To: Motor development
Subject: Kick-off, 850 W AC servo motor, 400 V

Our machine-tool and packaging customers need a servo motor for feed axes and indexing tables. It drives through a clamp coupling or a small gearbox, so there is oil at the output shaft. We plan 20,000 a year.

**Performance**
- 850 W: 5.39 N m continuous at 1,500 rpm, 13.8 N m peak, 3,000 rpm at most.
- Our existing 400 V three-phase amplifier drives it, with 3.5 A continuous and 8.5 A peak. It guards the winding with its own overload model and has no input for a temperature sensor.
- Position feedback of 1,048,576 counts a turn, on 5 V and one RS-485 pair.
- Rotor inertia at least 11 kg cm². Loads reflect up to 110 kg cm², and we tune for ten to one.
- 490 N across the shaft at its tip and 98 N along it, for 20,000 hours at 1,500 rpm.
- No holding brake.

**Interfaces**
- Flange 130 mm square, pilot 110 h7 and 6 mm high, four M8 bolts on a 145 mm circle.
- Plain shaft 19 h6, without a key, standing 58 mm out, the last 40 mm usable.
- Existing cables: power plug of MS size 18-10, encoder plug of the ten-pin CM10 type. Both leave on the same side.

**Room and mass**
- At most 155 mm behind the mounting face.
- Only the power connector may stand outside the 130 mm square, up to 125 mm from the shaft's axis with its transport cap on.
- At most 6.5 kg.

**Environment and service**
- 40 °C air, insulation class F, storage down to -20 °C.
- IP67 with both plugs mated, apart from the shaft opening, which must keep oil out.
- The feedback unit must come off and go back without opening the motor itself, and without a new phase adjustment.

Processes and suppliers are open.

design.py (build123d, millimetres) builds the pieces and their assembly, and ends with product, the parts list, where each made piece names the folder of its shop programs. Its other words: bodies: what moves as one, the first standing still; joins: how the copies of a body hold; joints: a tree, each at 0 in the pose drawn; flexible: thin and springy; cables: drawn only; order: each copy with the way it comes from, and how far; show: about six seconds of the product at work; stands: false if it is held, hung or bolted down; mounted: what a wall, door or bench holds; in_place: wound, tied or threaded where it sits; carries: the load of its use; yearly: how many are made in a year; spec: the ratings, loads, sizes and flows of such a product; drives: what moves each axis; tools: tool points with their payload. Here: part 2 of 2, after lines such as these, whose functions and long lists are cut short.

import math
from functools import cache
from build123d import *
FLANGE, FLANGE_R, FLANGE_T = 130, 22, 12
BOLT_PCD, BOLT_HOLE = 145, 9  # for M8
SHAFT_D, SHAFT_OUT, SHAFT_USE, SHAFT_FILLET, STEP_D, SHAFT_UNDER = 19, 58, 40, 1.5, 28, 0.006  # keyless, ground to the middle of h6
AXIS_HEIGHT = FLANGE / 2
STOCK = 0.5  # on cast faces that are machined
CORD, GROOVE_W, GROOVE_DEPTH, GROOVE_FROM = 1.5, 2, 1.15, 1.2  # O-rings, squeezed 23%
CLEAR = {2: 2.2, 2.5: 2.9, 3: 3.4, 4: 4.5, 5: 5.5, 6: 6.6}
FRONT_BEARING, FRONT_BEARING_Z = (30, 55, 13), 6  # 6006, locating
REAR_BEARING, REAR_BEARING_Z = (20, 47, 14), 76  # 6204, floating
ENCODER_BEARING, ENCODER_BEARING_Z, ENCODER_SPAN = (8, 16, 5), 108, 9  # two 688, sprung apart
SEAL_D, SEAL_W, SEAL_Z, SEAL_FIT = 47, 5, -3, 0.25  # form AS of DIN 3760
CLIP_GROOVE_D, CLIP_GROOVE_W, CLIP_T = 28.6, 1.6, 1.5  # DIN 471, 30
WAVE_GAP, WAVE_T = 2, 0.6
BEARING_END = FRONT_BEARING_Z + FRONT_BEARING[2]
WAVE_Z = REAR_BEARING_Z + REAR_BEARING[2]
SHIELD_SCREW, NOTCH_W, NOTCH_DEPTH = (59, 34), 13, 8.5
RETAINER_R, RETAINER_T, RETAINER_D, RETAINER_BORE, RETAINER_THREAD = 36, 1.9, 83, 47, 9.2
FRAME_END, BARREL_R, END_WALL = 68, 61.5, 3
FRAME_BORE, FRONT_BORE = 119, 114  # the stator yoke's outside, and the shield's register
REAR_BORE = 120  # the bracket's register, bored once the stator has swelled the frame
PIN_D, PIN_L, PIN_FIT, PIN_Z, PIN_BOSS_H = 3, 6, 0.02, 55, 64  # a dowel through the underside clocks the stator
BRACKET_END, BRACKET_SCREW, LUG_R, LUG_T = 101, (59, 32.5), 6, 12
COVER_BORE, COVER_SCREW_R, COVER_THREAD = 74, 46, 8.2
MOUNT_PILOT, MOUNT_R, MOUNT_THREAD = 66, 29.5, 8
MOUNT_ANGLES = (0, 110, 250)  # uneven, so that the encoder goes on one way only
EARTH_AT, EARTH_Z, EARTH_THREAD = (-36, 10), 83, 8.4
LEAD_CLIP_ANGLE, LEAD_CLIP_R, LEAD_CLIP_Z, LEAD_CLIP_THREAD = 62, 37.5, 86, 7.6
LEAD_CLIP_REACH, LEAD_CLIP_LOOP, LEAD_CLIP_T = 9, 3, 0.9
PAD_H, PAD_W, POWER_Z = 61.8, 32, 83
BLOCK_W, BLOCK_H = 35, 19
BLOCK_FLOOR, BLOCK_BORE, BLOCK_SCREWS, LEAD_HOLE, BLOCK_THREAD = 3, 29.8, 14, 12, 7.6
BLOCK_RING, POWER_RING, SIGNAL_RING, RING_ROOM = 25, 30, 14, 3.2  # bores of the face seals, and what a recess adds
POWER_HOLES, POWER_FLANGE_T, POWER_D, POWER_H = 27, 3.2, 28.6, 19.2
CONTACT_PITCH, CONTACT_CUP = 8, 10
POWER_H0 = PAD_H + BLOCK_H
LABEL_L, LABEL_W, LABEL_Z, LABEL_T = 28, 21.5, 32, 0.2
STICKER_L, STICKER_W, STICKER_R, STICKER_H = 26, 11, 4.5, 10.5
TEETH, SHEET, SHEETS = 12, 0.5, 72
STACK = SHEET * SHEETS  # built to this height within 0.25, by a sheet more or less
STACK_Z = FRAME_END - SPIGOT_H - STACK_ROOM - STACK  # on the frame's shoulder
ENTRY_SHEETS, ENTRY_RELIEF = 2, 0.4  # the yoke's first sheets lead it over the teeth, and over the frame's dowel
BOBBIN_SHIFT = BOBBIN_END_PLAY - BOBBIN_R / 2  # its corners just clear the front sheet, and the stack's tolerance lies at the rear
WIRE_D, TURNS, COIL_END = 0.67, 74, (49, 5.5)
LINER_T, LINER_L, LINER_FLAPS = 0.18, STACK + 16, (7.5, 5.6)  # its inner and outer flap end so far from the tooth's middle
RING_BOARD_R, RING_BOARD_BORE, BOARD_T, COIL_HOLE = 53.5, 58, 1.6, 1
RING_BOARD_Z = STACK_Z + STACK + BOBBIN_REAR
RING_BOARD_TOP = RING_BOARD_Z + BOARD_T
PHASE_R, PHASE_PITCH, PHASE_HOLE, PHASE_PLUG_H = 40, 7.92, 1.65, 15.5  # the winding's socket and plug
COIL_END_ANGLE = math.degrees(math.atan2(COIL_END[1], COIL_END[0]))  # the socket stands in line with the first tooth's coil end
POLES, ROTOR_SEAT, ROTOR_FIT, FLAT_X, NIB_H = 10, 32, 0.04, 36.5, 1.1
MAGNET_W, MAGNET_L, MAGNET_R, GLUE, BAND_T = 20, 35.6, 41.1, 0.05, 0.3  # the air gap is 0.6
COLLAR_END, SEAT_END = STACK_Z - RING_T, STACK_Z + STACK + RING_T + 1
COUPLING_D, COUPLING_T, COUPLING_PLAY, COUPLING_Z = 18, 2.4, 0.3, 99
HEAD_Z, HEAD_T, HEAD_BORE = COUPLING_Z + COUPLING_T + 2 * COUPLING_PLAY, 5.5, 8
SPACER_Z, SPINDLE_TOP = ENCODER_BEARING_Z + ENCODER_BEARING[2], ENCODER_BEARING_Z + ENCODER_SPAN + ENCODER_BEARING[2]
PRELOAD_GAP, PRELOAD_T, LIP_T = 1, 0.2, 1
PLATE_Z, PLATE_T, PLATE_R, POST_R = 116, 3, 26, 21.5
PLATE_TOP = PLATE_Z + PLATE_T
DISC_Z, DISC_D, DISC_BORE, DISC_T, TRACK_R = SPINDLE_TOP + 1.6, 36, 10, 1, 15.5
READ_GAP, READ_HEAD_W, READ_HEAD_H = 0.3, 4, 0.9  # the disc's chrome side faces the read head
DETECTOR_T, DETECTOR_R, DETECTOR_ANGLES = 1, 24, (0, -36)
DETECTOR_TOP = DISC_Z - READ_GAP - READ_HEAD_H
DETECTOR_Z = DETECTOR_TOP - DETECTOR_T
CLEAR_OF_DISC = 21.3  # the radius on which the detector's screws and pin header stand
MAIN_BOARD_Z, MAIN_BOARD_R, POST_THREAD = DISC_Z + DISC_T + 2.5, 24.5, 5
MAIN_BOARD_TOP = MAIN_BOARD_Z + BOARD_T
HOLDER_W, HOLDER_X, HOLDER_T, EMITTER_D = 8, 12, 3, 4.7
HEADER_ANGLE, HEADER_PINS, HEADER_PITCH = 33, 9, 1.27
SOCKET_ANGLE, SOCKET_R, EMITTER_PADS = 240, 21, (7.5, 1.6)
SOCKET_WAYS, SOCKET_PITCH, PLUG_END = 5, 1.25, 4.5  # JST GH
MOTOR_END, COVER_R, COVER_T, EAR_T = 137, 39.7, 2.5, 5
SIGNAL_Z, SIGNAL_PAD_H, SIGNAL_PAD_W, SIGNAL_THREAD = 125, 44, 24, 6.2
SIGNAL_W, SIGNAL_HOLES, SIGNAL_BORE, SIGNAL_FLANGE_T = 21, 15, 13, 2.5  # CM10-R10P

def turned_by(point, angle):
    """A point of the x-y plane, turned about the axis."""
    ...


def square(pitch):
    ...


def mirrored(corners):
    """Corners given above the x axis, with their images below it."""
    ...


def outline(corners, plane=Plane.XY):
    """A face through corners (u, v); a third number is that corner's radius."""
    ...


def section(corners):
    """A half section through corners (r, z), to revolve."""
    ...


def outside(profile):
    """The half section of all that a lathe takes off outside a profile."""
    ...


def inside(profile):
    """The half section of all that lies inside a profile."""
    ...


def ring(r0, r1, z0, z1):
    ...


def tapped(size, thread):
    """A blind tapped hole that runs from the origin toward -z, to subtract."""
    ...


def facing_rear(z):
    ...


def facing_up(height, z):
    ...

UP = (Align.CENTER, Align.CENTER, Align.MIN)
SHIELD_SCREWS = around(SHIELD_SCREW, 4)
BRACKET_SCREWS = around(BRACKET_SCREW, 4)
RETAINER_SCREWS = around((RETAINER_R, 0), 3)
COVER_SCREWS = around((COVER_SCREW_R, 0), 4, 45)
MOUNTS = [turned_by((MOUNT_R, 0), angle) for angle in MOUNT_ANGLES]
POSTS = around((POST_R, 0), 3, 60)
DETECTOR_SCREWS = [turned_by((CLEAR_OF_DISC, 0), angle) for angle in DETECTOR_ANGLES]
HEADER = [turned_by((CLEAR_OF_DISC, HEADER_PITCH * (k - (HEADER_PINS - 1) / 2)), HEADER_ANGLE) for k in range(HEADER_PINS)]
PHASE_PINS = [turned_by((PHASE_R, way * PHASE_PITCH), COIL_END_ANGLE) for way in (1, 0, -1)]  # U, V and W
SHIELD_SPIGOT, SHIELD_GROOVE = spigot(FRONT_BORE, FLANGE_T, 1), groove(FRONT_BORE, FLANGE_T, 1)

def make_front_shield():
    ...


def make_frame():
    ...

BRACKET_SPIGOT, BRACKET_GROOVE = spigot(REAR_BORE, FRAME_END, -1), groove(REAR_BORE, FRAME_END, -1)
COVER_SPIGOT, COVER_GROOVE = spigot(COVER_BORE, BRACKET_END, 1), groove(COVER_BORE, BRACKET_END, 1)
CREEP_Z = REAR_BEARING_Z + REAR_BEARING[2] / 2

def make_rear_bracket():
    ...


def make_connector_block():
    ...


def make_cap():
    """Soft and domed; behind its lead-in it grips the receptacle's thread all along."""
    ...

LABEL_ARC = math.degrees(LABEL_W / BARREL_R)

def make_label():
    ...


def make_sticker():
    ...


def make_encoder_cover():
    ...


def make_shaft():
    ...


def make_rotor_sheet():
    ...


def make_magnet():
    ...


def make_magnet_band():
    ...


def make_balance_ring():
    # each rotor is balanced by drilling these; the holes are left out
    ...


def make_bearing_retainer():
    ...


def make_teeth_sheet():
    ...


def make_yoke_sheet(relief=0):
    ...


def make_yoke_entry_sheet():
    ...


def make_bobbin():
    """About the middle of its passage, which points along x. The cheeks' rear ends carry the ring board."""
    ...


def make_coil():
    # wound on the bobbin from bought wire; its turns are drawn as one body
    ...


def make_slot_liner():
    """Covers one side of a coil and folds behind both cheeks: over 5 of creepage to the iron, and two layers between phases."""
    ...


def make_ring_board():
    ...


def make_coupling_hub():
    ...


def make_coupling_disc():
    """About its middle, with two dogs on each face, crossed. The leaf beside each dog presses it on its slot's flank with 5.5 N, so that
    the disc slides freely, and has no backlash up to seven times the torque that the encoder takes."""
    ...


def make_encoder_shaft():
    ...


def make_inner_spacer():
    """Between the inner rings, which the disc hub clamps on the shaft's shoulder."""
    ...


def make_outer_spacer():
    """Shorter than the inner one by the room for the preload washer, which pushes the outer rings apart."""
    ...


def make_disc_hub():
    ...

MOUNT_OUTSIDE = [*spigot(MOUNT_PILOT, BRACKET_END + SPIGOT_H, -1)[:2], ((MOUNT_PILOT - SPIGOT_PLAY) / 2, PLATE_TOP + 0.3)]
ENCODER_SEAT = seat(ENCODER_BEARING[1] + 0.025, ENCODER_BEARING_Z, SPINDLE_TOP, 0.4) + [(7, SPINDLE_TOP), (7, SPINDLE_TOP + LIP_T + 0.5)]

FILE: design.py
@cache
def cast_encoder_housing():
    r, lip, floor = ENCODER_BEARING[1] / 2, SPINDLE_TOP + LIP_T, SPINDLE_TOP - STOCK
    with BuildPart() as part:
        revolve(section([(r - 0.3, ENCODER_BEARING_Z), (r + 3, ENCODER_BEARING_Z), (r + 3.3, PLATE_Z, 1),
                         (PLATE_R + 0.2, PLATE_Z), (PLATE_R, PLATE_TOP), (r + 3, PLATE_TOP), (r + 2.8, lip),
                         (r - 1.4, lip), (r - 1.55, floor), (r - 0.95, floor)]), Axis.Z)
        for start, height in ((PLATE_R - 2, PLATE_T), (MOUNT_R - 1, BRACKET_END - STOCK - PLATE_Z)):  # ears, then the three mounts
            with BuildSketch(facing_rear(PLATE_Z)):
                with Locations([Rot(0, 0, angle) for angle in MOUNT_ANGLES]), Locations(((start + MOUNT_R + 0.6) / 2, 0)):
                    SlotCenterToCenter(MOUNT_R + 0.6 - start, 7.4)
            extrude(amount=height, taper=1.5)
        with Locations(facing_rear(PLATE_TOP)):
            with Locations(POSTS):
                Cone(2.7, 2.4, MAIN_BOARD_Z - PLATE_TOP, align=UP)
            with Locations(DETECTOR_SCREWS):
                Cone(2.6, 2.4, DETECTOR_Z + STOCK - PLATE_TOP, align=UP)
    return part.part


def make_encoder_housing():
    with BuildPart() as part:
        add(cast_encoder_housing())
        for cut in (outside(MOUNT_OUTSIDE), inside(ENCODER_SEAT), ring(0, FLANGE, BRACKET_END - 1, BRACKET_END)):
            revolve(cut, Axis.Z, mode=Mode.SUBTRACT)
        with Locations(facing_rear(PLATE_TOP)):
            with Locations(MOUNTS):
                Hole(CLEAR[3] / 2)
        with Locations(facing_rear(DETECTOR_Z)), Locations(DETECTOR_SCREWS):  # the pads' height sets the read gap
            Cylinder(3, 2 * STOCK, align=UP, mode=Mode.SUBTRACT)
            Hole(2 / 2)
        with Locations(facing_rear(MAIN_BOARD_Z)), Locations(POSTS):
            add(tapped(2, POST_THREAD), mode=Mode.SUBTRACT)
    return part.part


def make_dust_ring():
    """Closes the gap between housing and main board, and holds the emitter over the disc's track."""
    r = MAIN_BOARD_R + 0.2
    with BuildPart() as part:
        revolve(section([(r + 0.1, PLATE_TOP), (r + 1.2, PLATE_TOP), (r + 1.3, MAIN_BOARD_TOP), (r, MAIN_BOARD_TOP)]), Axis.Z)
        with BuildSketch(facing_rear(MAIN_BOARD_TOP)):
            with Locations((HOLDER_X, 0)):
                RectangleRounded(r + 0.7 - HOLDER_X, HOLDER_W, 0.5, align=(Align.MIN, Align.CENTER))
        extrude(amount=-HOLDER_T, taper=1)
        with Locations((TRACK_R, 0, MAIN_BOARD_TOP)):
            Hole(EMITTER_D / 2 + 0.1)
    return part.part


HEADER_HOLE = 0.65


def make_detector_board():
    with BuildPart() as part:
        with BuildSketch():  # between the bearings' hub, two posts and the dust ring
            add(outline(mirrored([(PLATE_R, 19), (15.5, 19), (11.5, 13.5)])))
            Circle(DETECTOR_R, mode=Mode.INTERSECT)
        extrude(amount=DETECTOR_T)
        with Locations(DETECTOR_SCREWS):
            Hole(CLEAR[2] / 2)
        with Locations(HEADER):
            Hole(HEADER_HOLE / 2)
    return part.part


def make_main_board():
    with BuildPart() as part:
        with BuildSketch():
            Circle(MAIN_BOARD_R)
            with Locations((HOLDER_X - 0.5, 0)):
                RectangleRounded(MAIN_BOARD_R, HOLDER_W + 0.6, 1, align=(Align.MIN, Align.CENTER), mode=Mode.SUBTRACT)
        extrude(amount=BOARD_T)
        with Locations(POSTS):
            Hole(CLEAR[2] / 2)
        with Locations(HEADER):
            Hole(HEADER_HOLE / 2)
    return part.part


# ---- Bought parts
def make_code_disc():
    with BuildPart() as part:
        revolve(ring(DISC_BORE / 2, DISC_D / 2, 0, DISC_T), Axis.Z)
    return part.part


def make_read_head():
    with BuildPart() as part:
        Box(READ_HEAD_W, READ_HEAD_W, READ_HEAD_H, align=UP)
    return part.part


def make_emitter():
    """A TO-46 can that hangs by its rim, lens toward -z."""
    with BuildPart() as part:
        revolve(inside([(1.2, -3.6), (EMITTER_D / 2, -2.9), (EMITTER_D / 2, 0), (2.7, 0), (2.7, 0.4)]), Axis.Z)
        with Locations(mirrored([(0, 1.27)])):
            Cylinder(0.22, 1.6, align=UP)
    return part.part


def make_pin_header():
    """Stands on the detector board."""
    gap = MAIN_BOARD_Z - DETECTOR_TOP
    with BuildPart() as part:
        Box(2, HEADER_PINS * HEADER_PITCH, gap, align=UP)
        with Locations((0, 0, -DETECTOR_T)), GridLocations(0, HEADER_PITCH, 1, HEADER_PINS):
            Box(0.4, 0.4, DETECTOR_T + gap + BOARD_T + 0.8, align=UP)
    return part.part


PLUG_W = (SOCKET_WAYS + 1) * SOCKET_PITCH


def make_lead_socket():
    """JST GH, with its mouth toward +x; the latch's barb lies in a channel on top."""
    with BuildPart() as part:
        Box(4.05, PLUG_W + 2, 4.25, align=UP)
        with Locations((0.8, 0, 0.5)):
            Box(4, PLUG_W, 1.9, align=UP, mode=Mode.SUBTRACT)
        with Locations((0, 0, 2.9)):
            Box(5, 4, 2, align=UP, mode=Mode.SUBTRACT)
        extrude(outline([(0, 2.9), (0, 3.4), (1.5, 2.9)], Plane.XZ), 1.5, both=True)
    return part.part


def make_lead_plug():
    with BuildPart() as part:
        extrude(outline([(-1.2, 0.5), (2.1, 0.5), (2.1, 0.1), (PLUG_END, 0.1), (PLUG_END, 2.9), (2.1, 2.9), (2.1, 2.4), (-1.2, 2.4)], Plane.XZ),
                PLUG_W / 2, both=True)
        extrude(outline([(PLUG_END, 2.8), (PLUG_END, 4.1), (-1.2, 4.1), (-1.2, 3.6), (-0.6, 3), (-0.15, 3), (-0.15, 3.6), (3.9, 3.6), (3.9, 2.8)],
                        Plane.XZ), 1.5, both=True)
    return part.part


PHASE_BODY_W, PHASE_BASE_H, PHASE_PIN = 19.7, 3.2, 1.14


def make_winding_socket():
    """Three posts along y; its wall on the +x side keys the plug and carries the latch's barb."""
    with BuildPart() as part:
        with Locations((0.5, 0)):
            Box(8, PHASE_BODY_W, PHASE_BASE_H, align=UP)
        extrude(outline([(3.5, 0), (4.5, 0), (4.5, 7.4), (5.1, 7.4), (4.5, 9.4), (3.5, 9.4)], Plane.XZ), 5, both=True)
        with Locations((0, 0, -BOARD_T - 1.5)), GridLocations(0, PHASE_PITCH, 1, 3):
            Box(PHASE_PIN, PHASE_PIN, 14, align=UP)
    return part.part


def make_winding_plug():
    top = PHASE_PLUG_H
    with BuildPart() as part:
        with Locations((0, 0, PHASE_BASE_H)):
            Box(6.8, PHASE_BODY_W, top - PHASE_BASE_H, align=UP)
            with GridLocations(0, PHASE_PITCH, 1, 3):
                Box(PHASE_PIN, PHASE_PIN, 9, align=UP, mode=Mode.SUBTRACT)
        extrude(outline([(3, top - 1.5), (5.3, top - 1.5), (5.3, 7.4), (4.6, 7.4), (5.3, 5.6), (6.1, 5.6), (6.1, top), (3, top)], Plane.XZ), 3, both=True)
    return part.part


def make_lead_clip():
    """A P-clip that lies on z = 0, its loop toward +x."""
    with BuildPart() as part:
        with BuildSketch(Plane.XZ):
            with Locations((-4, 0)):
                Rectangle(LEAD_CLIP_REACH + 4, 2 * LEAD_CLIP_T, align=Align.MIN)
            with Locations((LEAD_CLIP_REACH, LEAD_CLIP_LOOP)):
                Circle(LEAD_CLIP_LOOP)
                Circle(LEAD_CLIP_LOOP - LEAD_CLIP_T, mode=Mode.SUBTRACT)
        extrude(amount=4, both=True)
        Hole(CLEAR[4] / 2)
    return part.part


def receptacle(width, thickness, pitch, hole, d, height, tail_d, tail):
    """A keyed round shell on a square flange, which stands on z = 0."""
    # the insulating insert that holds the pins is drawn as one body with the shell
    with BuildPart() as part:
        with BuildSketch():
            RectangleRounded(width, width, (width - pitch) / 2)
            with Locations(square(pitch)):
                Circle(hole / 2, mode=Mode.SUBTRACT)
        extrude(amount=thickness)
        top = thickness + height
        revolve(section([(0, -tail), (tail_d / 2, -tail), (tail_d / 2, 0.5), (d / 2, 0.5), (d / 2, top - 1), (d / 2 - 1, top),
                         (d / 2 - 2.2, top), (d / 2 - 2.2, thickness + 3), (0, thickness + 3)]), Axis.Z)
        with Locations((0, d / 2 - 2.4, thickness)):
            Box(2, 1.6, height - 2, align=UP)
    return part.part


def make_power_receptacle():
    with BuildPart() as part:
        add(receptacle(BLOCK_W, POWER_FLANGE_T, POWER_HOLES, CLEAR[3], POWER_D, POWER_H, POWER_D, 5))
        with Locations(square(CONTACT_PITCH)):
            Hole(1.2)
    return part.part


def make_power_contact():
    """A size 12 pin with its solder cup."""
    with BuildPart() as part:
        revolve(section([(0, 3 - CONTACT_CUP), (1.1, 3 - CONTACT_CUP), (1.1, -CONTACT_CUP), (1.7, -CONTACT_CUP),
                         (1.7, -5), (1.2, -5), (1.2, 19, 1), (0, 19)]), Axis.Z)
    return part.part


SIGNAL_TAIL = 7
# Pins 1 to 10, in rows from the key
SIGNAL_PINS = [(x, y) for y, xs in ((2.4, (2.2, 0, -2.2)), (0, (3.3, 1.1, -1.1, -3.3)), (-2.4, (2.2, 0, -2.2))) for x in xs]


def make_signal_receptacle():
    with BuildPart() as part:
        add(receptacle(SIGNAL_W, SIGNAL_FLANGE_T, SIGNAL_HOLES, CLEAR[2.5], 15.6, 14, SIGNAL_BORE - 0.4, SIGNAL_TAIL - 2))
        with Locations((0, 0, -SIGNAL_TAIL)), Locations(SIGNAL_PINS):
            Cylinder(0.45, SIGNAL_TAIL + 13, align=UP)
    return part.part


def make_earth_terminal():
    """A ring terminal for M4, its barrel along x."""
    with BuildPart() as part:
        with BuildSketch():
            Circle(4)
            Rectangle(11, 3.6, align=(Align.MIN, Align.CENTER))
            Circle(2.15, mode=Mode.SUBTRACT)
        extrude(amount=0.8)
        with Locations((8.5, 0, 1.9)):
            Cylinder(1.7, 5, rotation=(0, 90, 0))
    return part.part


def make_inner_ring(bore, d, width):
    with BuildPart() as part:
        revolve(ring(bore / 2, (bore + 0.32 * (d - bore)) / 2, 0, width), Axis.Z)
        with Locations((0, 0, width / 2)):
            Torus((bore + d) / 4, 0.14 * (d - bore) + 0.03, mode=Mode.SUBTRACT)
    return part.part


def make_outer_ring(bore, d, width):
    # balls, cage and both shields are drawn as one body with the outer ring
    land = 0.16 * (d - bore)
    with BuildPart() as part:
        revolve(ring(d / 2 - land, d / 2, 0, width), Axis.Z)
        revolve(ring(bore / 2 + land + 0.05, d / 2 - land, 0.3, width - 0.3), Axis.Z)
        with Locations((0, 0, width / 2)):
            Torus((bore + d) / 4, 0.14 * (d - bore))
    return part.part


SEAL_CASE_R, SEAL_CASE_W = SEAL_D / 2 - 0.7, SEAL_W - 0.7


def make_seal_case():
    r = SEAL_CASE_R
    with BuildPart() as part:
        revolve(section([(15.8, 1.2), (19.2, 1.2), (20.2, 0), (r, 0, 0.8), (r, SEAL_CASE_W), (r - 0.8, SEAL_CASE_W),
                         (r - 0.8, 0.8), (20.6, 0.8), (19.6, 2), (15.8, 2)]), Axis.Z)
    return part.part


def make_seal_jacket():
    """The rubber round the case, which grips and seals in the bore."""
    r, case = (SEAL_D + SEAL_FIT) / 2, SEAL_CASE_R
    with BuildPart() as part:
        revolve(section([(case, 0.8), (r, 0.8), (r, SEAL_W - 1), (r - 0.5, SEAL_W), (case - 0.8, SEAL_W),
                         (case - 0.8, SEAL_CASE_W), (case, SEAL_CASE_W)]), Axis.Z)
    return part.part


def make_seal_lip():
    """Dust lip and oil lip, both a little smaller than the shaft."""
    r = STEP_D / 2
    with BuildPart() as part:
        revolve(section([(r - 0.05, 0.6), (15.8, 1.2), (15.8, 2), (18, 2), (18, 2.6), (16.2, 3), (16.2, 4.5),
                         (r + 0.7, 4.5), (r - 0.15, 3.8), (r + 0.8, 2), (r - 0.05, 1.1)]), Axis.Z)
    return part.part


def make_circlip():
    r = CLIP_GROOVE_D / 2
    with BuildPart() as part:
        with BuildSketch():
            with Locations((0, -0.7)):
                Circle(r + 2.8)
            with Locations((-2.8, r + 2.2), (2.8, r + 2.2)):
                Circle(2.2)
                Circle(1, mode=Mode.SUBTRACT)
            Circle(r, mode=Mode.SUBTRACT)
            Rectangle(1.4, 2 * r, align=(Align.CENTER, Align.MIN), mode=Mode.SUBTRACT)
        extrude(amount=CLIP_T)
    return part.part


def wave_washer(bore, d, thickness, gap):
    """Three waves, drawn 0.1 into each of the faces that it pushes apart."""
    rise = gap - thickness + 0.2
    with BuildPart() as part:
        for half in (0, 180):
            wave = [(a, rise * (1 - math.cos(math.radians(3 * a))) / 2 - 0.1) for a in range(half, half + 181, 10)]
            edges = [Edge.make_spline([Vector(*turned_by((r, 0), a), z) for a, z in wave]) for r in (bore / 2, d / 2)]
            add(Solid.extrude(Face.make_surface_from_curves(*edges), (0, 0, thickness)))
    return part.part


def make_wave_washer():
    return wave_washer(39.4, 46.4, WAVE_T, WAVE_GAP)


def make_preload_washer():
    return wave_washer(12.6, 15.7, PRELOAD_T, PRELOAD_GAP)


def make_stator_dowel():
    r = PIN_D / 2
    with BuildPart() as part:
        revolve(inside([(r - 0.3, 0), (r, 0.3), (r, PIN_L - 0.3), (r - 0.3, PIN_L)]), Axis.Z)
    return part.part


def make_o_ring(outer):
    with BuildPart() as part:
        Torus((outer - CORD) / 2, CORD / 2)
    return part.part


GROMMET_L = 11.3


def make_grommet():
    """Lines the leads' way through block and bracket; it hangs by its rim."""
    r = LEAD_HOLE / 2
    with BuildPart() as part:
        revolve(section([(r - 1.1, -GROMMET_L, 0.4), (r - 0.3, -GROMMET_L), (r + 0.1, 1 - GROMMET_L), (r + 0.1, 0), (r + 0.9, 0),
                         (r + 0.9, 1), (r - 1.1, 1, 0.8)]), Axis.Z)
    return part.part


def make_screw(size, length, head_d, head_h, key=None):
    """A screw with a hexagon socket, or with no key a pan head with a cross recess."""
    r, tip, rounding = size / 2, 0.12 * size, head_h * (0.1 if key else 0.55)
    with BuildPart() as part:
        revolve(inside([(r - tip, -length), (r, tip - length), (r, 0), (head_d / 2, 0), (head_d / 2, head_h, rounding)]), Axis.Z)
        with BuildSketch(Plane.XY.offset(head_h)):
            if key:
                RegularPolygon(key / 2, 6, major_radius=False)
            else:
                Rectangle(size, size / 4)
                Rectangle(size / 4, size)
        extrude(amount=-0.55 * head_h, mode=Mode.SUBTRACT)
    return part.part


# ---- Places
MOTOR = Location(Plane((0, 0, AXIS_HEIGHT), x_dir=(-1, 0, 0), z_dir=(0, 1, 0)))
FLIP = Rot(180, 0, 0)
BLOCK = MOTOR * facing_up(PAD_H, POWER_Z).location
POWER = MOTOR * facing_up(POWER_H0, POWER_Z).location
SIGNAL = MOTOR * facing_up(SIGNAL_PAD_H, SIGNAL_Z).location
STICKER_X = (BLOCK_W + 0.6) / 2 - (STICKER_H + STOCK) * math.tan(math.radians(1))


def at(z=0, point=(0, 0), turn=0):
    return MOTOR * Rot(0, 0, turn) * Pos(*point, z)


if __name__ == "__main__":
    rotor_sheet, teeth_sheet, yoke_sheet = make_rotor_sheet(), make_teeth_sheet(), make_yoke_sheet()
    entry_sheet, bobbin, coil, liner = make_yoke_entry_sheet(), make_bobbin(), make_coil(), make_slot_liner()
    magnet, balance_ring, contact = make_magnet(), make_balance_ring(), make_power_contact()
    small_inner, small_outer = make_inner_ring(*ENCODER_BEARING), make_outer_ring(*ENCODER_BEARING)
    layers = [at(STACK_Z + SHEET * k) for k in range(SHEETS)]
    poles = [at(STACK_Z + STACK / 2 + BOBBIN_SHIFT, turn=360 * k / TEETH) for k in range(TEETH)]
    small_bearings = [at(ENCODER_BEARING_Z + ENCODER_SPAN * k) for k in range(2)]
    lead_clip = at(LEAD_CLIP_Z, (LEAD_CLIP_R, 0), LEAD_CLIP_ANGLE) * FLIP
    oil_seal = at(SEAL_Z + SEAL_W) * FLIP  # its main lip points outward, toward the oil
    assembly = Compound(children=[
        MOTOR * make_front_shield(),  # Front shield-1
        MOTOR * make_frame(),  # Frame-1
        MOTOR * make_rear_bracket(),  # Rear bracket-1
        MOTOR * make_encoder_cover(),  # Encoder cover-1
        BLOCK * make_connector_block(),  # Connector block-1
        POWER * Pos(0, 0, POWER_FLANGE_T) * make_cap(),  # Protective cap-1
        at(LABEL_Z, turn=180 - LABEL_ARC / 2) * make_label(),  # Label-1
        BLOCK * Pos(-STICKER_X, 0, STICKER_H) * Rot(0, -89, 0) * make_sticker(),  # Sticker-1
        MOTOR * make_shaft(),  # Shaft-1
        *[place * rotor_sheet for place in layers],  # Rotor sheet
        *[at(STACK_Z + (STACK - MAGNET_L) / 2, turn=360 * k / POLES) * magnet for k in range(POLES)],  # Magnet
        at(STACK_Z) * make_magnet_band(),  # Magnet band-1
        *[at(z) * balance_ring for z in (COLLAR_END, STACK_Z + STACK)],  # Balance ring
        *[place * teeth_sheet for place in layers],  # Stator teeth sheet
        *[place * entry_sheet for place in layers[:ENTRY_SHEETS]],  # Yoke entry sheet
        *[place * yoke_sheet for place in layers[ENTRY_SHEETS:]],  # Stator yoke sheet
        MOTOR * facing_up(-PIN_BOSS_H, PIN_Z).location * make_stator_dowel(),  # Stator dowel-1
        *[place * bobbin for place in poles],  # Bobbin
        *[place * coil for place in poles],  # Coil
        *[place * side * liner for place in poles for side in (Location(), FLIP)],  # Slot liner
        at(RING_BOARD_Z) * make_ring_board(),  # Ring board-1
        at(RING_BOARD_TOP, (PHASE_R, 0), COIL_END_ANGLE) * make_winding_socket(),  # Winding socket-1
        at(RING_BOARD_TOP, (PHASE_R, 0), COIL_END_ANGLE) * make_winding_plug(),  # Winding plug-1
        lead_clip * make_lead_clip(),  # Lead clip-1
        at(FRONT_BEARING_Z) * make_inner_ring(*FRONT_BEARING),  # Front bearing inner ring-1
        at(FRONT_BEARING_Z) * make_outer_ring(*FRONT_BEARING),  # Front bearing outer ring-1
        at(REAR_BEARING_Z) * make_inner_ring(*REAR_BEARING),  # Rear bearing inner ring-1
        at(REAR_BEARING_Z) * make_outer_ring(*REAR_BEARING),  # Rear bearing outer ring-1
        at(BEARING_END) * make_bearing_retainer(),  # Bearing retainer-1
        at(FRONT_BEARING_Z - CLIP_T) * make_circlip(),  # Circlip-1
        at(WAVE_Z) * make_wave_washer(),  # Wave washer-1
        oil_seal * make_seal_case(),  # Oil seal case-1

        oil_seal * make_seal_jacket(),  # Oil seal jacket-1
        oil_seal * make_seal_lip(),  # Oil seal lip-1
        at(SHIELD_GROOVE[1] + GROOVE_W / 2) * make_o_ring(FRONT_BORE),  # Shield O-ring-1
        at(BRACKET_GROOVE[1] + GROOVE_W / 2) * make_o_ring(REAR_BORE),  # Bracket O-ring-1
        at(COVER_GROOVE[1] + GROOVE_W / 2) * make_o_ring(COVER_BORE),  # Cover O-ring-1
        at(CREEP_Z) * make_o_ring(REAR_BEARING[1] + 2 * CORD),  # Bearing O-ring-1
        BLOCK * Pos(0, 0, GROOVE_DEPTH / 2) * make_o_ring(BLOCK_RING + 2 * CORD),  # Block O-ring-1
        POWER * Pos(0, 0, -GROOVE_DEPTH / 2) * make_o_ring(POWER_RING + 2 * CORD),  # Power O-ring-1
        SIGNAL * Pos(0, 0, -GROOVE_DEPTH / 2) * make_o_ring(SIGNAL_RING + 2 * CORD),  # Signal O-ring-1
        BLOCK * Pos(0, 0, BLOCK_FLOOR) * make_grommet(),  # Grommet-1
        POWER * make_power_receptacle(),  # Power receptacle-1
        *[POWER * Pos(p) * contact for p in square(CONTACT_PITCH)],  # Power contact
        SIGNAL * make_signal_receptacle(),  # Signal receptacle-1
        at(EARTH_Z, EARTH_AT) * Rot(0, 0, -90) * FLIP * make_earth_terminal(),  # Earth terminal-1
        MOTOR * make_coupling_hub(),  # Coupling hub-1
        at((COUPLING_Z + HEAD_Z) / 2) * make_coupling_disc(),  # Coupling disc-1
        MOTOR * make_encoder_shaft(),  # Encoder shaft-1
        MOTOR * make_encoder_housing(),  # Encoder housing-1
        *[place * small_inner for place in small_bearings],  # Encoder bearing inner ring
        *[place * small_outer for place in small_bearings],  # Encoder bearing outer ring
        at(SPACER_Z) * make_inner_spacer(),  # Inner spacer-1
        at(SPACER_Z + PRELOAD_GAP) * make_outer_spacer(),  # Outer spacer-1
        at(SPACER_Z) * make_preload_washer(),  # Preload washer-1
        MOTOR * make_disc_hub(),  # Disc hub-1
        at(DISC_Z) * make_code_disc(),  # Code disc-1
        at(DETECTOR_Z) * make_detector_board(),  # Detector board-1
        at(DETECTOR_TOP, (TRACK_R, 0)) * make_read_head(),  # Read head-1
        at(DETECTOR_TOP, (CLEAR_OF_DISC, 0), HEADER_ANGLE) * make_pin_header(),  # Pin header-1
        at(MAIN_BOARD_Z) * make_main_board(),  # Encoder board-1
        at(MAIN_BOARD_TOP, (SOCKET_R, 0), SOCKET_ANGLE) * make_lead_socket(),  # Lead socket-1
        at(MAIN_BOARD_TOP, (SOCKET_R, 0), SOCKET_ANGLE) * make_lead_plug(),  # Lead plug-1
        MOTOR * make_dust_ring(),  # Dust ring-1
        at(MAIN_BOARD_TOP, (TRACK_R, 0)) * make_emitter(),  # Emitter-1
        *[at(NOTCH_DEPTH, p) * FLIP * make_screw(6, 16, 10, 6, 5) for p in SHIELD_SCREWS],  # Shield screw
        *[at(FRAME_END + LUG_T, p) * make_screw(5, 25, 8.5, 5, 4) for p in BRACKET_SCREWS],  # Bracket screw
        *[at(BEARING_END + RETAINER_T, p) * make_screw(4, 10, 7.6, 2.2, 2.5) for p in RETAINER_SCREWS],  # Retainer screw
        *[at(BRACKET_END + EAR_T, p) * make_screw(4, 12, 7, 4, 3) for p in COVER_SCREWS],  # Cover screw
        *[at(PLATE_TOP, p) * make_screw(3, 25, 5.5, 3, 2.5) for p in MOUNTS],  # Encoder screw
        *[BLOCK * Pos(*p, BLOCK_FLOOR) * make_screw(3, 10, 5.5, 3, 2.5) for p in square(BLOCK_SCREWS)],  # Block screw
        *[POWER * Pos(*p, POWER_FLANGE_T) * make_screw(3, 10, 5.6, 2.4) for p in square(POWER_HOLES)],  # Power screw
        *[SIGNAL * Pos(*p, SIGNAL_FLANGE_T) * make_screw(2.5, 8, 5, 2.1) for p in square(SIGNAL_HOLES)],  # Signal screw
        *[at(MAIN_BOARD_TOP, p) * make_screw(2, 6, 4, 1.6) for p in POSTS],  # Board screw
        *[at(DETECTOR_TOP, p) * make_screw(2, 6, 4, 1.6) for p in DETECTOR_SCREWS],  # Detector screw
        at(EARTH_Z - 0.8, EARTH_AT) * FLIP * make_screw(4, 8, 8, 3.1),  # Earth screw-1
        lead_clip * Pos(0, 0, 2 * LEAD_CLIP_T) * make_screw(4, 8, 8, 3.1),  # Clip screw-1
    ])


def copies(piece, count):
    return [f"{piece}-{k + 1}" for k in range(count)]


STACKS = {"rotor": copies("Rotor sheet", SHEETS), "teeth": copies("Stator teeth sheet", SHEETS),
          "yoke": copies("Yoke entry sheet", ENTRY_SHEETS) + copies("Stator yoke sheet", SHEETS - ENTRY_SHEETS)}
LINERS = [[f"Slot liner-{2 * k + side}" for side in (1, 2)] for k in range(TEETH)]


def radial(angle):
    x, y = turned_by((1, 0), angle)
    return [-x, 0, y]


def put(names, way=None, travel=30):
    return {"put": [names] if isinstance(names, str) else names, **({"from": way, "travel": travel} if way else {})}


def stacked(stack):
    """Each stack builds up under its own station of the progressive die, where heat bonds its varnished sheets."""
    first, *rest = STACKS[stack]
    return {"group": f"{stack} stack", "steps": [put(first), *[put(name, REAR, 5) for name in rest]]}


def lead(d, colour, *stations):
    """A wire through (point, direction) pairs in motor coordinates."""
    through = [["housing", [-p[0], p[2], p[1] + AXIS_HEIGHT], [-v[0], v[2], v[1]]] for p, v in stations]
    return {"d": d, "finish": f"{colour} plastic", "through": through}


LEAD_D, LEAD_PITCH, LEAD_BEND, LOOP_R = 1.8, 4.6, 5.5, 47.5  # power leads and their slack


def bend(start, first, second, quarters=1):
    """Stations of a bend that leaves start along first and turns toward second."""
    start, first, second = Vector(start), Vector(first), Vector(second)
    turns = [(math.sin(k * math.pi / 4), math.cos(k * math.pi / 4)) for k in range(2 * quarters + 1)]
    return [(tuple(start + (first * s + second * (1 - c)) * LEAD_BEND), tuple(first * c + second * s)) for s, c in turns]


def circling(r, angle, z, way):
    """A station on a circle about the axis; way is 1 for rising angles."""
    return (*turned_by((r, 0), angle), z), (*turned_by((0, way), angle), 0)


CONTACTS = {"A": (1, -1), "B": (1, 1), "C": (-1, 1), "D": (-1, -1)}  # corners (x, z) of insert 18-10: clockwise from the key, seen on the pins


def to_contact(level, side, contact):
    """From that side of the bracket's room, up through the grommet, into that contact's solder cup. To the far side it runs lower."""
    x, z = CONTACTS[contact]
    at_x, at_z = x * LEAD_PITCH / 2, POWER_Z + z * LEAD_PITCH / 2
    first, middle, last = bend((at_x + side * LEAD_BEND, LOOP_R - 0.5 - 2 * (x != side), level), (-side, 0, 0), (0, 1, 0))
    return [first, middle, last, ((at_x, PAD_H + 1, at_z), (0, 1, 0)),
            ((x * CONTACT_PITCH / 2, POWER_H0 - CONTACT_CUP + 1, POWER_Z + z * CONTACT_PITCH / 2), (0, 1, 0))]


def phase_lead(k, colour, contact):
    """Out of the plug, over and down, along the bracket's wall and through the clip. It is long enough to plug with the bracket 45 off."""
    pin, top = PHASE_PINS[k], RING_BOARD_TOP + PHASE_PLUG_H
    r, angle = math.hypot(*pin), math.degrees(math.atan2(pin[1], pin[0]))
    level = top - LEAD_BEND - 2 * k  # each lies under the one before
    over = bend((*pin, top), (0, 0, 1), (*turned_by((1, 0), angle), 0), 2)
    down, along = circling(r + 2 * LEAD_BEND, angle, level + LEAD_BEND, 1)
    out, up = turned_by((0.6 * LEAD_D, 0), 120 * k - 30)  # its place in the clip's loop
    wide, high = turned_by((2, 0), 120 * k + 30)  # and in the loose twist before it
    loop = LEAD_CLIP_R + LEAD_CLIP_REACH
    clipped = [((*turned_by((loop + out, way * 4), LEAD_CLIP_ANGLE), LEAD_CLIP_Z - LEAD_CLIP_LOOP + up), (*turned_by((0, 1), LEAD_CLIP_ANGLE), 0))
               for way in (-1, 1)]
    return lead(LEAD_D, colour, *over, *bend(down, (0, 0, -1), along)[k == 0:],
                circling(loop + 3 + wide, 38, LEAD_CLIP_Z - LEAD_CLIP_LOOP - 1 + high, 1), *clipped,
                *to_contact(POWER_Z + CONTACTS[contact][1] * LEAD_PITCH / 2, 1, contact))


def earth_lead():
    level = EARTH_Z - 1.9
    loop = bend((EARTH_AT[0], EARTH_AT[1] - 11, level), (0, -1, 0), (-1, 0, 0), 2)
    return lead(LEAD_D, "green", *loop, *[circling(LOOP_R + 0.5, a, level, -1) for a in (150, 125)], *to_contact(level, -1, "D"))


def signal_lead(k, colour, pin):
    """From way k of the plug, with slack round the encoder, to that pin of the signal receptacle."""
    z, (x, y), across = MAIN_BOARD_TOP + 1.5, SIGNAL_PINS[pin - 1], SOCKET_PITCH * (k - SOCKET_WAYS // 2)
    arc = [circling(31 + 0.9 * k, a, z - (SOCKET_ANGLE - a) / 30, -1) for a in (220, 190, 160, 135)]
    return lead(0.8, colour, ((*turned_by((SOCKET_R + PLUG_END, across), SOCKET_ANGLE), z), (*turned_by((1, 0), SOCKET_ANGLE), 0)), *arc,
                circling(29.5 + 0.9 * k, 108, SIGNAL_Z - y, -1), ((x, SIGNAL_PAD_H - SIGNAL_TAIL, SIGNAL_Z - y), (0, 1, 0)))


REAR, FRONT, ABOVE, BELOW = [0, 1, 0], [0, -1, 0], [0, 0, 1], [0, 0, -1]
CASTING = {"material": "aluminium A380", "finish": "#363638 paint"}
LAMINATION = {"material": "electrical steel M400-50A", "finish": "steel"}
OIL_SEAL = f"oil seal TC {STEP_D}x{SEAL_D}x{SEAL_W}, NBR on a steel case, with dust lip"
FRONT_UNIT = "deep groove ball bearing 6006-2Z/C3 30x55x13"  # C3, since the fits and the warm shaft take up a normal clearance
REAR_UNIT = "deep groove ball bearing 6204-2Z/C3 20x47x14"
POWER_UNIT = "sealed circular receptacle CE05-2A18-10PD-D, MS3102 size 18-10, 4 pins, 500 V 23 A"

product = {
    "name": "AC servo motor 850 W 400 V, 130 mm frame",
    "yearly": 20000,
    "pieces": {
        "Front shield": {"folder": "front_shield", "material": "aluminium A380", "finish": "aluminium", "inside": "black paint"},
        "Frame": {"folder": "frame", **CASTING},
        "Rear bracket": {"folder": "rear_bracket", **CASTING},
        "Encoder cover": {"folder": "encoder_cover", **CASTING},
        "Connector block": {"folder": "connector_block", **CASTING},
        "Protective cap": {"folder": "cap", "material": "TPE", "finish": "black plastic"},
        "Label": {"folder": "label", "material": "PET", "finish": "white plastic"},
        "Sticker": {"folder": "sticker", "material": "PET", "finish": "#4aa3e8 plastic"},
        "Shaft": {"folder": "shaft", "material": "steel C45", "finish": "steel"},
        "Rotor sheet": {"folder": "rotor_sheet", **LAMINATION},
        "Stator teeth sheet": {"folder": "teeth_sheet", **LAMINATION},
        "Stator yoke sheet": {"folder": "yoke_sheet", **LAMINATION},
        "Yoke entry sheet": {"folder": "yoke_entry_sheet", **LAMINATION},
        "Balance ring": {"folder": "balance_ring", "material": "aluminium 5052-H32", "finish": "aluminium"},
        "Bobbin": {"folder": "bobbin", "material": "PPS-GF40", "finish": "#e6dcc0 plastic"},
        "Ring board": {"folder": "ring_board", "material": "FR4", "finish": "green plastic"},
        "Bearing retainer": {"folder": "bearing_retainer", "material": "steel DC01", "finish": "zinc steel"},
        "Coupling hub": {"folder": "coupling_hub", "material": "stainless steel 303", "finish": "stainless steel"},
        "Coupling disc": {"folder": "coupling_disc", "material": "PPS-GF40", "finish": "black plastic"},  # greased
        "Encoder shaft": {"folder": "encoder_shaft", "material": "stainless steel 303", "finish": "stainless steel"},
        "Encoder housing": {"folder": "encoder_housing", "material": "aluminium A380", "finish": "aluminium"},
        "Disc hub": {"folder": "disc_hub", "material": "aluminium 6061-T6", "finish": "aluminium"},
        "Inner spacer": {"folder": "inner_spacer", "material": "stainless steel 303", "finish": "stainless steel"},
        "Outer spacer": {"folder": "outer_spacer", "material": "stainless steel 303", "finish": "stainless steel"},
        "Dust ring": {"folder": "dust_ring", "material": "PC", "finish": "black plastic"},
        "Detector board": {"folder": "detector_board", "material": "FR4", "finish": "green plastic"},
        "Encoder board": {"folder": "encoder_board", "material": "FR4", "finish": "green plastic"},
        "Magnet": {"bought": "NdFeB magnet N48SH 20x35.6x4.5, nickel-plated", "finish": "nickel", "grams": 22},
        "Magnet band": {"bought": "glass-fibre banding tape 0.3, resin-impregnated", "finish": "#d8cc98 plastic", "grams": 5},
        "Coil": {"bought": f"enamelled copper wire {WIRE_D} grade 2, class H, {TURNS} turns", "material": "copper", "finish": "copper", "grams": 28},
        "Slot liner": {"bought": f"self-adhesive aramid paper tape {LINER_T} x {LINER_L:g}, class H", "finish": "#e8dfc4 plastic", "grams": 0.15},
        "Stator dowel": {"bought": f"ISO2338 {PIN_D}x{PIN_L}"},
        "Front bearing inner ring": {"bought": FRONT_UNIT, "material": "bearing steel 100Cr6", "finish": "steel", "grams": 36},
        "Front bearing outer ring": {"bought": FRONT_UNIT, "material": "bearing steel 100Cr6", "finish": "steel", "grams": 80},
        "Rear bearing inner ring": {"bought": REAR_UNIT, "material": "bearing steel 100Cr6", "finish": "steel", "grams": 32},
        "Rear bearing outer ring": {"bought": REAR_UNIT, "material": "bearing steel 100Cr6", "finish": "steel", "grams": 74},
        "Encoder bearing inner ring": {"bought": "BEARING 688"},
        "Encoder bearing outer ring": {"bought": "BEARING 688"},
        "Circlip": {"bought": "circlip DIN 471 30x1.5", "material": "spring steel", "finish": "blackened steel", "flexible": True, "grams": 3.3},
        "Wave washer": {"bought": "wave spring washer 39.4x46.4x0.6 for 6204, free height 3.5, 120 N",
                        "material": "spring steel", "finish": "blackened steel", "flexible": True, "grams": 2.2},
        "Preload washer": {"bought": "wave spring washer 12.6x15.7x0.2 for 688, free height 1.6, 15 N",
                           "material": "spring steel", "finish": "blackened steel", "flexible": True, "grams": 0.1},
        "Oil seal case": {"bought": OIL_SEAL, "material": "steel DC01", "finish": "steel", "grams": 9},
        "Oil seal jacket": {"bought": OIL_SEAL, "material": "rubber NBR", "finish": "black rubber", "grams": 1},
        "Oil seal lip": {"bought": OIL_SEAL, "material": "rubber NBR", "finish": "black rubber", "grams": 2},
        "Shield O-ring": {"bought": f"ORING {FRONT_BORE - 2 * CORD:g}x{CORD}", "material": "rubber NBR"},
        "Bracket O-ring": {"bought": f"ORING {REAR_BORE - 2 * CORD:g}x{CORD}", "material": "rubber NBR"},
        "Cover O-ring": {"bought": f"ORING {COVER_BORE - 2 * CORD:g}x{CORD}", "material": "rubber NBR"},
        "Bearing O-ring": {"bought": f"ORING {REAR_BEARING[1]}x{CORD}", "material": "rubber FKM"},
        "Block O-ring": {"bought": f"ORING {BLOCK_RING}x{CORD}", "material": "rubber NBR"},
        "Power O-ring": {"bought": f"ORING {POWER_RING}x{CORD}", "material": "rubber NBR"},
        "Signal O-ring": {"bought": f"ORING {SIGNAL_RING}x{CORD}", "material": "rubber NBR"},
        "Grommet": {"bought": "sleeve grommet for a hole of 12, bore 9.8", "material": "silicone", "finish": "black rubber", "grams": 0.6},
        "Power receptacle": {"bought": POWER_UNIT, "material": "aluminium A380", "finish": "#3a3a3c paint", "grams": 28},
        "Power contact": {"bought": POWER_UNIT, "material": "brass C360", "finish": "silver", "grams": 1.2},
        "Signal receptacle": {"bought": "circular receptacle CM10-R10P, 10 pins, 3 A", "material": "zinc", "finish": "nickel", "grams": 12},
        "Earth terminal": {"bought": "crimp ring terminal M4 1.25 mm2, toothed", "material": "copper", "finish": "tin", "grams": 0.7},
        "Winding socket": {"bought": "keyed socket connector, 3 poles, pitch 7.92, 600 V 10 A, 150 C", "finish": "#e6dcc0 plastic", "grams": 1.2},
        "Winding plug": {"bought": "keyed crimp plug with latch, 3 poles, pitch 7.92, 600 V 10 A, 150 C", "finish": "white plastic", "grams": 2},
        "Lead clip": {"bought": "P-clip for a bundle of 4, M4, 150 C", "finish": "black plastic", "grams": 0.3},
        # disc, read head and emitter are bought as a matched set, and need no reticle
        "Code disc": {"bought": "glass code disc 36x10x1, 512 lines, an index and a once-a-turn track", "material": "glass", "finish": "clear", "grams": 2.4},
        "Read head": {"bought": "phased-array encoder chip for 512 lines at R15.5, 3.3 V, clear QFN 4x4", "finish": "black plastic", "grams": 0.04},
        "Emitter": {"bought": "point-source infrared LED 850 nm 20 mA, collimated to 1 deg, TO-46", "finish": "gold", "grams": 0.3},
        # brass pins in a plastic strip
        "Pin header": {"bought": f"stacking pin header connector 1x{HEADER_PINS}, pitch {HEADER_PITCH}, 1 A",
                       "material": "brass C360", "finish": "black plastic", "grams": 0.2},
        "Lead socket": {"bought": "socket JST SM05B-GHS-TB, keyed, 1 A, 105 C", "finish": "#e6dcc0 plastic", "grams": 0.2},
        "Lead plug": {"bought": "plug JST GHR-05V-S, keyed, with latch, 1 A, 105 C", "finish": "white plastic", "grams": 0.1},
        # every screw but the earth screw, which has its toothed terminal, is set with medium thread locker
        "Shield screw": {"bought": "ISO4762 M6x16", "finish": "blackened steel"},
        "Bracket screw": {"bought": "ISO4762 M5x25", "finish": "blackened steel"},
        "Retainer screw": {"bought": "ISO7380 M4x10"},
        "Cover screw": {"bought": "ISO4762 M4x12", "finish": "blackened steel"},
        "Encoder screw": {"bought": "ISO4762 M3x25"},
        "Block screw": {"bought": "ISO4762 M3x10"},
        "Power screw": {"bought": "ISO7045 M3x10", "finish": "zinc steel"},
        "Signal screw": {"bought": "ISO7045 M2.5x8", "finish": "zinc steel"},
        "Board screw": {"bought": "ISO7045 M2x6"},
        "Detector screw": {"bought": "ISO7045 M2x6"},
        "Earth screw": {"bought": "ISO7045 M4x8"},
        "Clip screw": {"bought": "ISO7045 M4x8"},
    },
    "bodies": {
        "housing": ["Front shield-1"],
        # the coupling disc also slides a few hundredths in its slots, to take up misalignment
        "rotor": ["Shaft-1", *STACKS["rotor"], *copies("Magnet", POLES), "Magnet band-1", *copies("Balance ring", 2), "Circlip-1",
                  "Front bearing inner ring-1", "Rear bearing inner ring-1", "Coupling hub-1", "Coupling disc-1", "Encoder shaft-1",
                  *copies("Encoder bearing inner ring", 2), "Inner spacer-1", "Disc hub-1", "Code disc-1"],
    },
    "joins": [
        *[[a, b, "glue"] for sheets in STACKS.values() for a, b in zip(sheets, sheets[1:])],  # bonding varnish
        *[[name, "Shaft-1", "press"] for name in STACKS["rotor"]],  # the stack is shrunk on, and keyed by its tabs
        *[[name, "Frame-1", "press"] for name in STACKS["yoke"]],  # the frame is shrunk on, clocked by its dowel
        ["Stator dowel-1", "Frame-1", "press"],  # set in sealant
        *[[a, b, "glue"] for a, b in zip(STACKS["teeth"][ENTRY_SHEETS:], STACKS["yoke"][ENTRY_SHEETS:])],
        *[[name, other, "glue"] for name in copies("Bobbin", TEETH) for other in ("Stator teeth sheet-1", "Ring board-1")],
        # each magnet is glued along the whole stack
        *[[name, f"Rotor sheet-{SHEETS // 2}", "glue"] for name in copies("Magnet", POLES)],
        *[["Magnet band-1", name, "glue"] for name in copies("Magnet", POLES)],
        *[[a, b, "tie"] for a, b in zip(copies("Coil", TEETH), copies("Bobbin", TEETH))],
        *[[name, coil, "glue"] for pair, coil in zip(LINERS, copies("Coil", TEETH)) for name in pair],
        *[[name, "Ring board-1", "solder"] for name in (*copies("Coil", TEETH), "Winding socket-1")],
        ["Winding plug-1", "Winding socket-1", "snap"], ["Front bearing outer ring-1", "Front shield-1", "press"],
        *[[name, "Shaft-1", "press"] for name in (*copies("Balance ring", 2), "Coupling hub-1")],
        *[[f"{end} bearing inner ring-1", "Shaft-1", "press"] for end in ("Front", "Rear")],
        *[[name, "Encoder shaft-1", "press"] for name in (*copies("Encoder bearing inner ring", 2), "Disc hub-1")],
        # the retaining compound cures after the preload washer has taken up both bearings' play
        *[[name, "Encoder housing-1", "glue"] for name in copies("Encoder bearing outer ring", 2)],
        ["Circlip-1", "Shaft-1", "snap"], ["Oil seal jacket-1", "Front shield-1", "press"],
        ["Protective cap-1", "Power receptacle-1", "press"], ["Grommet-1", "Rear bracket-1", "press"],
        ["Code disc-1", "Disc hub-1", "glue"], ["Dust ring-1", "Encoder housing-1", "glue"], ["Emitter-1", "Dust ring-1", "glue"],
        ["Pin header-1", "Detector board-1", "solder"], ["Pin header-1", "Encoder board-1", "solder"],
        ["Read head-1", "Detector board-1", "solder"], ["Lead socket-1", "Encoder board-1", "solder"],
        ["Lead plug-1", "Lead socket-1", "snap"],
        ["Label-1", "Frame-1", "glue"], ["Sticker-1", "Connector block-1", "glue"],
    ],
    "joints": [{"name": "shaft", "type": "hinge", "on": "housing", "moves": "rotor", "at": [0, 0, AXIS_HEIGHT], "axis": FRONT}],
    "drives": [{"joint": "shaft", "by": ["Coil-1", "Magnet-1"], "rated": 5.39, "peak": 13.8, "speed": 18000, "brake": False}],
    "tools": [{"on": "Shaft-1", "at": [0, -SHAFT_OUT, AXIS_HEIGHT], "payload_kg": 50}],
    # Power: three-phase 400 V from the amplifier, 3.5 A (8.5 A at peak), by contacts A (U), B (V) and C (W), three leads of 0.75 mm2 and a keyed plug
    #   to the ring board, which wires the twelve coils in star. Contact D is earth, with a lead to its own screw in the rear bracket.
    # Encoder: 5 V, about 0.1 A, from the amplifier, and one RS-485 pair back to it, by the signal receptacle and five leads to the encoder board.
    #   Pin 4 is 5 V, 9 is 0 V, 1 and 2 are the pair; 10 is the cable's shield, which a board screw ties to the earthed housing.
    #   A TVS array at that board's socket clamps both lines of the pair to 0 V.
    #   That board makes 3.3 V, feeds the detector board (pin header) and the emitter (17 mA at most, regulated, two leads), and has the thermistor.
    #   The index marks the origin; the once-a-turn track, with the angle stored at phasing, gives the pole position at power-up.
    # There is no brake or fan. The amplifier holds the fuses, the current limit and the winding's overload model; the stop button acts on its safety input.
    "cables": [
        phase_lead(0, "red", "A"), phase_lead(1, "white", "B"), phase_lead(2, "blue", "C"),
        earth_lead(),
        *[signal_lead(k, *wire) for k, wire in enumerate((("red", 4), ("black", 9), ("blue", 1), ("white", 2), ("green", 10)))],
        *[lead(0.5, colour, ((TRACK_R, way * 1.27, MAIN_BOARD_TOP + 1.6), (0, 0, 1)), ((11.5, way * 1.4, MAIN_BOARD_TOP + 4.6), (-1, 0, 0)),
               ((EMITTER_PADS[0], way * EMITTER_PADS[1], MAIN_BOARD_TOP), (0, 0, -1))) for way, colour in ((1, "red"), (-1, "black"))],
    ],
    "order": [
        *map(stacked, STACKS),
        *[{"group": f"pole {k + 1}", "steps": [
            put(f"Bobbin-{k + 1}"), *[{"put": names, "in_place": "wound"} for names in ([f"Coil-{k + 1}"], LINERS[k])]]}
          for k in range(TEETH)],
        # the ring board goes on with its socket a quarter turn from the yoke's notch
        {"group": "stator", "steps": [
            put("@teeth stack"), *[put(f"@pole {k + 1}", radial(360 * k / TEETH), 15) for k in range(TEETH)],
            put("@yoke stack", REAR, 50), put("Ring board-1", REAR), put("Winding socket-1", REAR)]},
        # the rear register is bored after this step, true to the stator's bore
        {"group": "wound frame", "steps": [put("Frame-1"), put("Stator dowel-1", BELOW, 15), put("@stator", REAR, 60)]},
        {"group": "rotor", "steps": [
            put("Shaft-1"), put("Balance ring-1", REAR, 80), put("@rotor stack", REAR, 80), put(copies("Magnet", POLES), REAR, 45),
            put("Balance ring-2", REAR, 40), {"put": ["Magnet band-1"], "in_place": "wound"},
            put(["Rear bearing inner ring-1", "Rear bearing outer ring-1"], REAR), put("Coupling hub-1", REAR)]},
        {"group": "block", "steps": [put("Connector block-1"), put("Block O-ring-1", BELOW, 10)]},
        # the bracket is wired on the bench, while it is open: the receptacle comes with its four leads, and the plug is crimped on afterwards
        {"group": "bracket", "steps": [
            put("Rear bracket-1"), put("@block", ABOVE), put(copies("Block screw", 4), ABOVE), put("Grommet-1", ABOVE), put("Power O-ring-1", ABOVE),
            put(["Power receptacle-1", *copies("Power contact", 4)], ABOVE), put(copies("Power screw", 4), ABOVE),
            put("Earth terminal-1", FRONT), put("Earth screw-1", FRONT), put("Lead clip-1", FRONT), put("Clip screw-1", FRONT, 35),
            put("Wave washer-1", FRONT, 35), put("Bearing O-ring-1", FRONT), put("Bracket O-ring-1", FRONT, 10), put("Cover O-ring-1", REAR, 10)]},
        {"group": "spindle", "steps": [
            put("Encoder shaft-1"), put(["Encoder bearing inner ring-1", "Encoder bearing outer ring-1"], REAR), put("Inner spacer-1", REAR)]},
        # the disc is centred on its track under a microscope before its glue is cured
        {"group": "encoder", "steps": [
            put("Encoder housing-1"), put(["Encoder bearing inner ring-2", "Encoder bearing outer ring-2"], FRONT),
            put("Outer spacer-1", FRONT), put("Preload washer-1", FRONT), put("@spindle", FRONT), put("Disc hub-1", REAR),
            put("Detector board-1", REAR), put("Read head-1", REAR), put("Pin header-1", REAR), put(copies("Detector screw", 2), REAR),
            put("Code disc-1", REAR), put("Encoder board-1", REAR), put("Lead socket-1", REAR),
            put(copies("Board screw", 3), REAR), put("Dust ring-1", REAR), put("Emitter-1", REAR)]},
        {"group": "cover", "steps": [
            put("Encoder cover-1"), put("Signal O-ring-1", ABOVE), put("Signal receptacle-1", ABOVE), put(copies("Signal screw", 4), ABOVE)]},
        # a sleeve backs the front bearing's inner ring while the rotor is pressed in
        put("Front shield-1"), put(["Front bearing inner ring-1", "Front bearing outer ring-1"], REAR), put("Bearing retainer-1", REAR),
        put(copies("Retainer screw", 3), REAR), put("Shield O-ring-1", REAR, 15), put("@rotor", REAR, 90), put("Circlip-1", FRONT, 70),
        put("@wound frame", REAR, 95), put(copies("Shield screw", 4), FRONT),
        put("Winding plug-1", REAR, 15), put("@bracket", REAR, 45), put(copies("Bracket screw", 4), REAR, 55),
        put(["Oil seal case-1", "Oil seal jacket-1", "Oil seal lip-1"], FRONT, 70),
        put("Coupling disc-1", REAR), put("@encoder", REAR), put(copies("Encoder screw", 3), REAR, 45), put("Lead plug-1", radial(SOCKET_ANGLE), 15),
        # phasing: direct current from U to V and W locks the rotor, and the encoder stores the angle that it reads there
        put("@cover", REAR, 40), put(copies("Cover screw", 4), REAR, 50),
        put("Label-1", radial(180), 15), put("Sticker-1", radial(180), 15), put("Protective cap-1", ABOVE),
    ],
    "show": [{"move": {"shaft": 90}, "seconds": 0.7}, {"move": {"shaft": 180}, "seconds": 0.7},
             {"move": {"shaft": 1440}, "seconds": 2.6, "steady": True}, {"move": {"shaft": 0}, "seconds": 2}],
    "carries": [{"on": ["Shaft-1"], "newtons": 490}],
    "stands": False,
    "mounted": ["Front shield-1"],
    # IP67 holds with both plugs mated, apart from the shaft's opening
    "spec": {
        "size": [FLANGE, SHAFT_OUT + MOTOR_END, None], "grams": 5500, "volts": 400, "watts": 850, "ip": 67,
        "mates": [["Front shield-1", f"PCD {BOLT_PCD}"]],
        "loads": [{"on": "Shaft-1", "newtons": 490, "way": [0, 0, -1], "at": [0, -SHAFT_OUT, AXIS_HEIGHT]},
                  {"on": "Shaft-1", "newtons": 98, "way": REAR, "at": [0, -SHAFT_OUT, AXIS_HEIGHT]}, {"joint": "shaft", "newton_metres": 13.8}],
    },
}
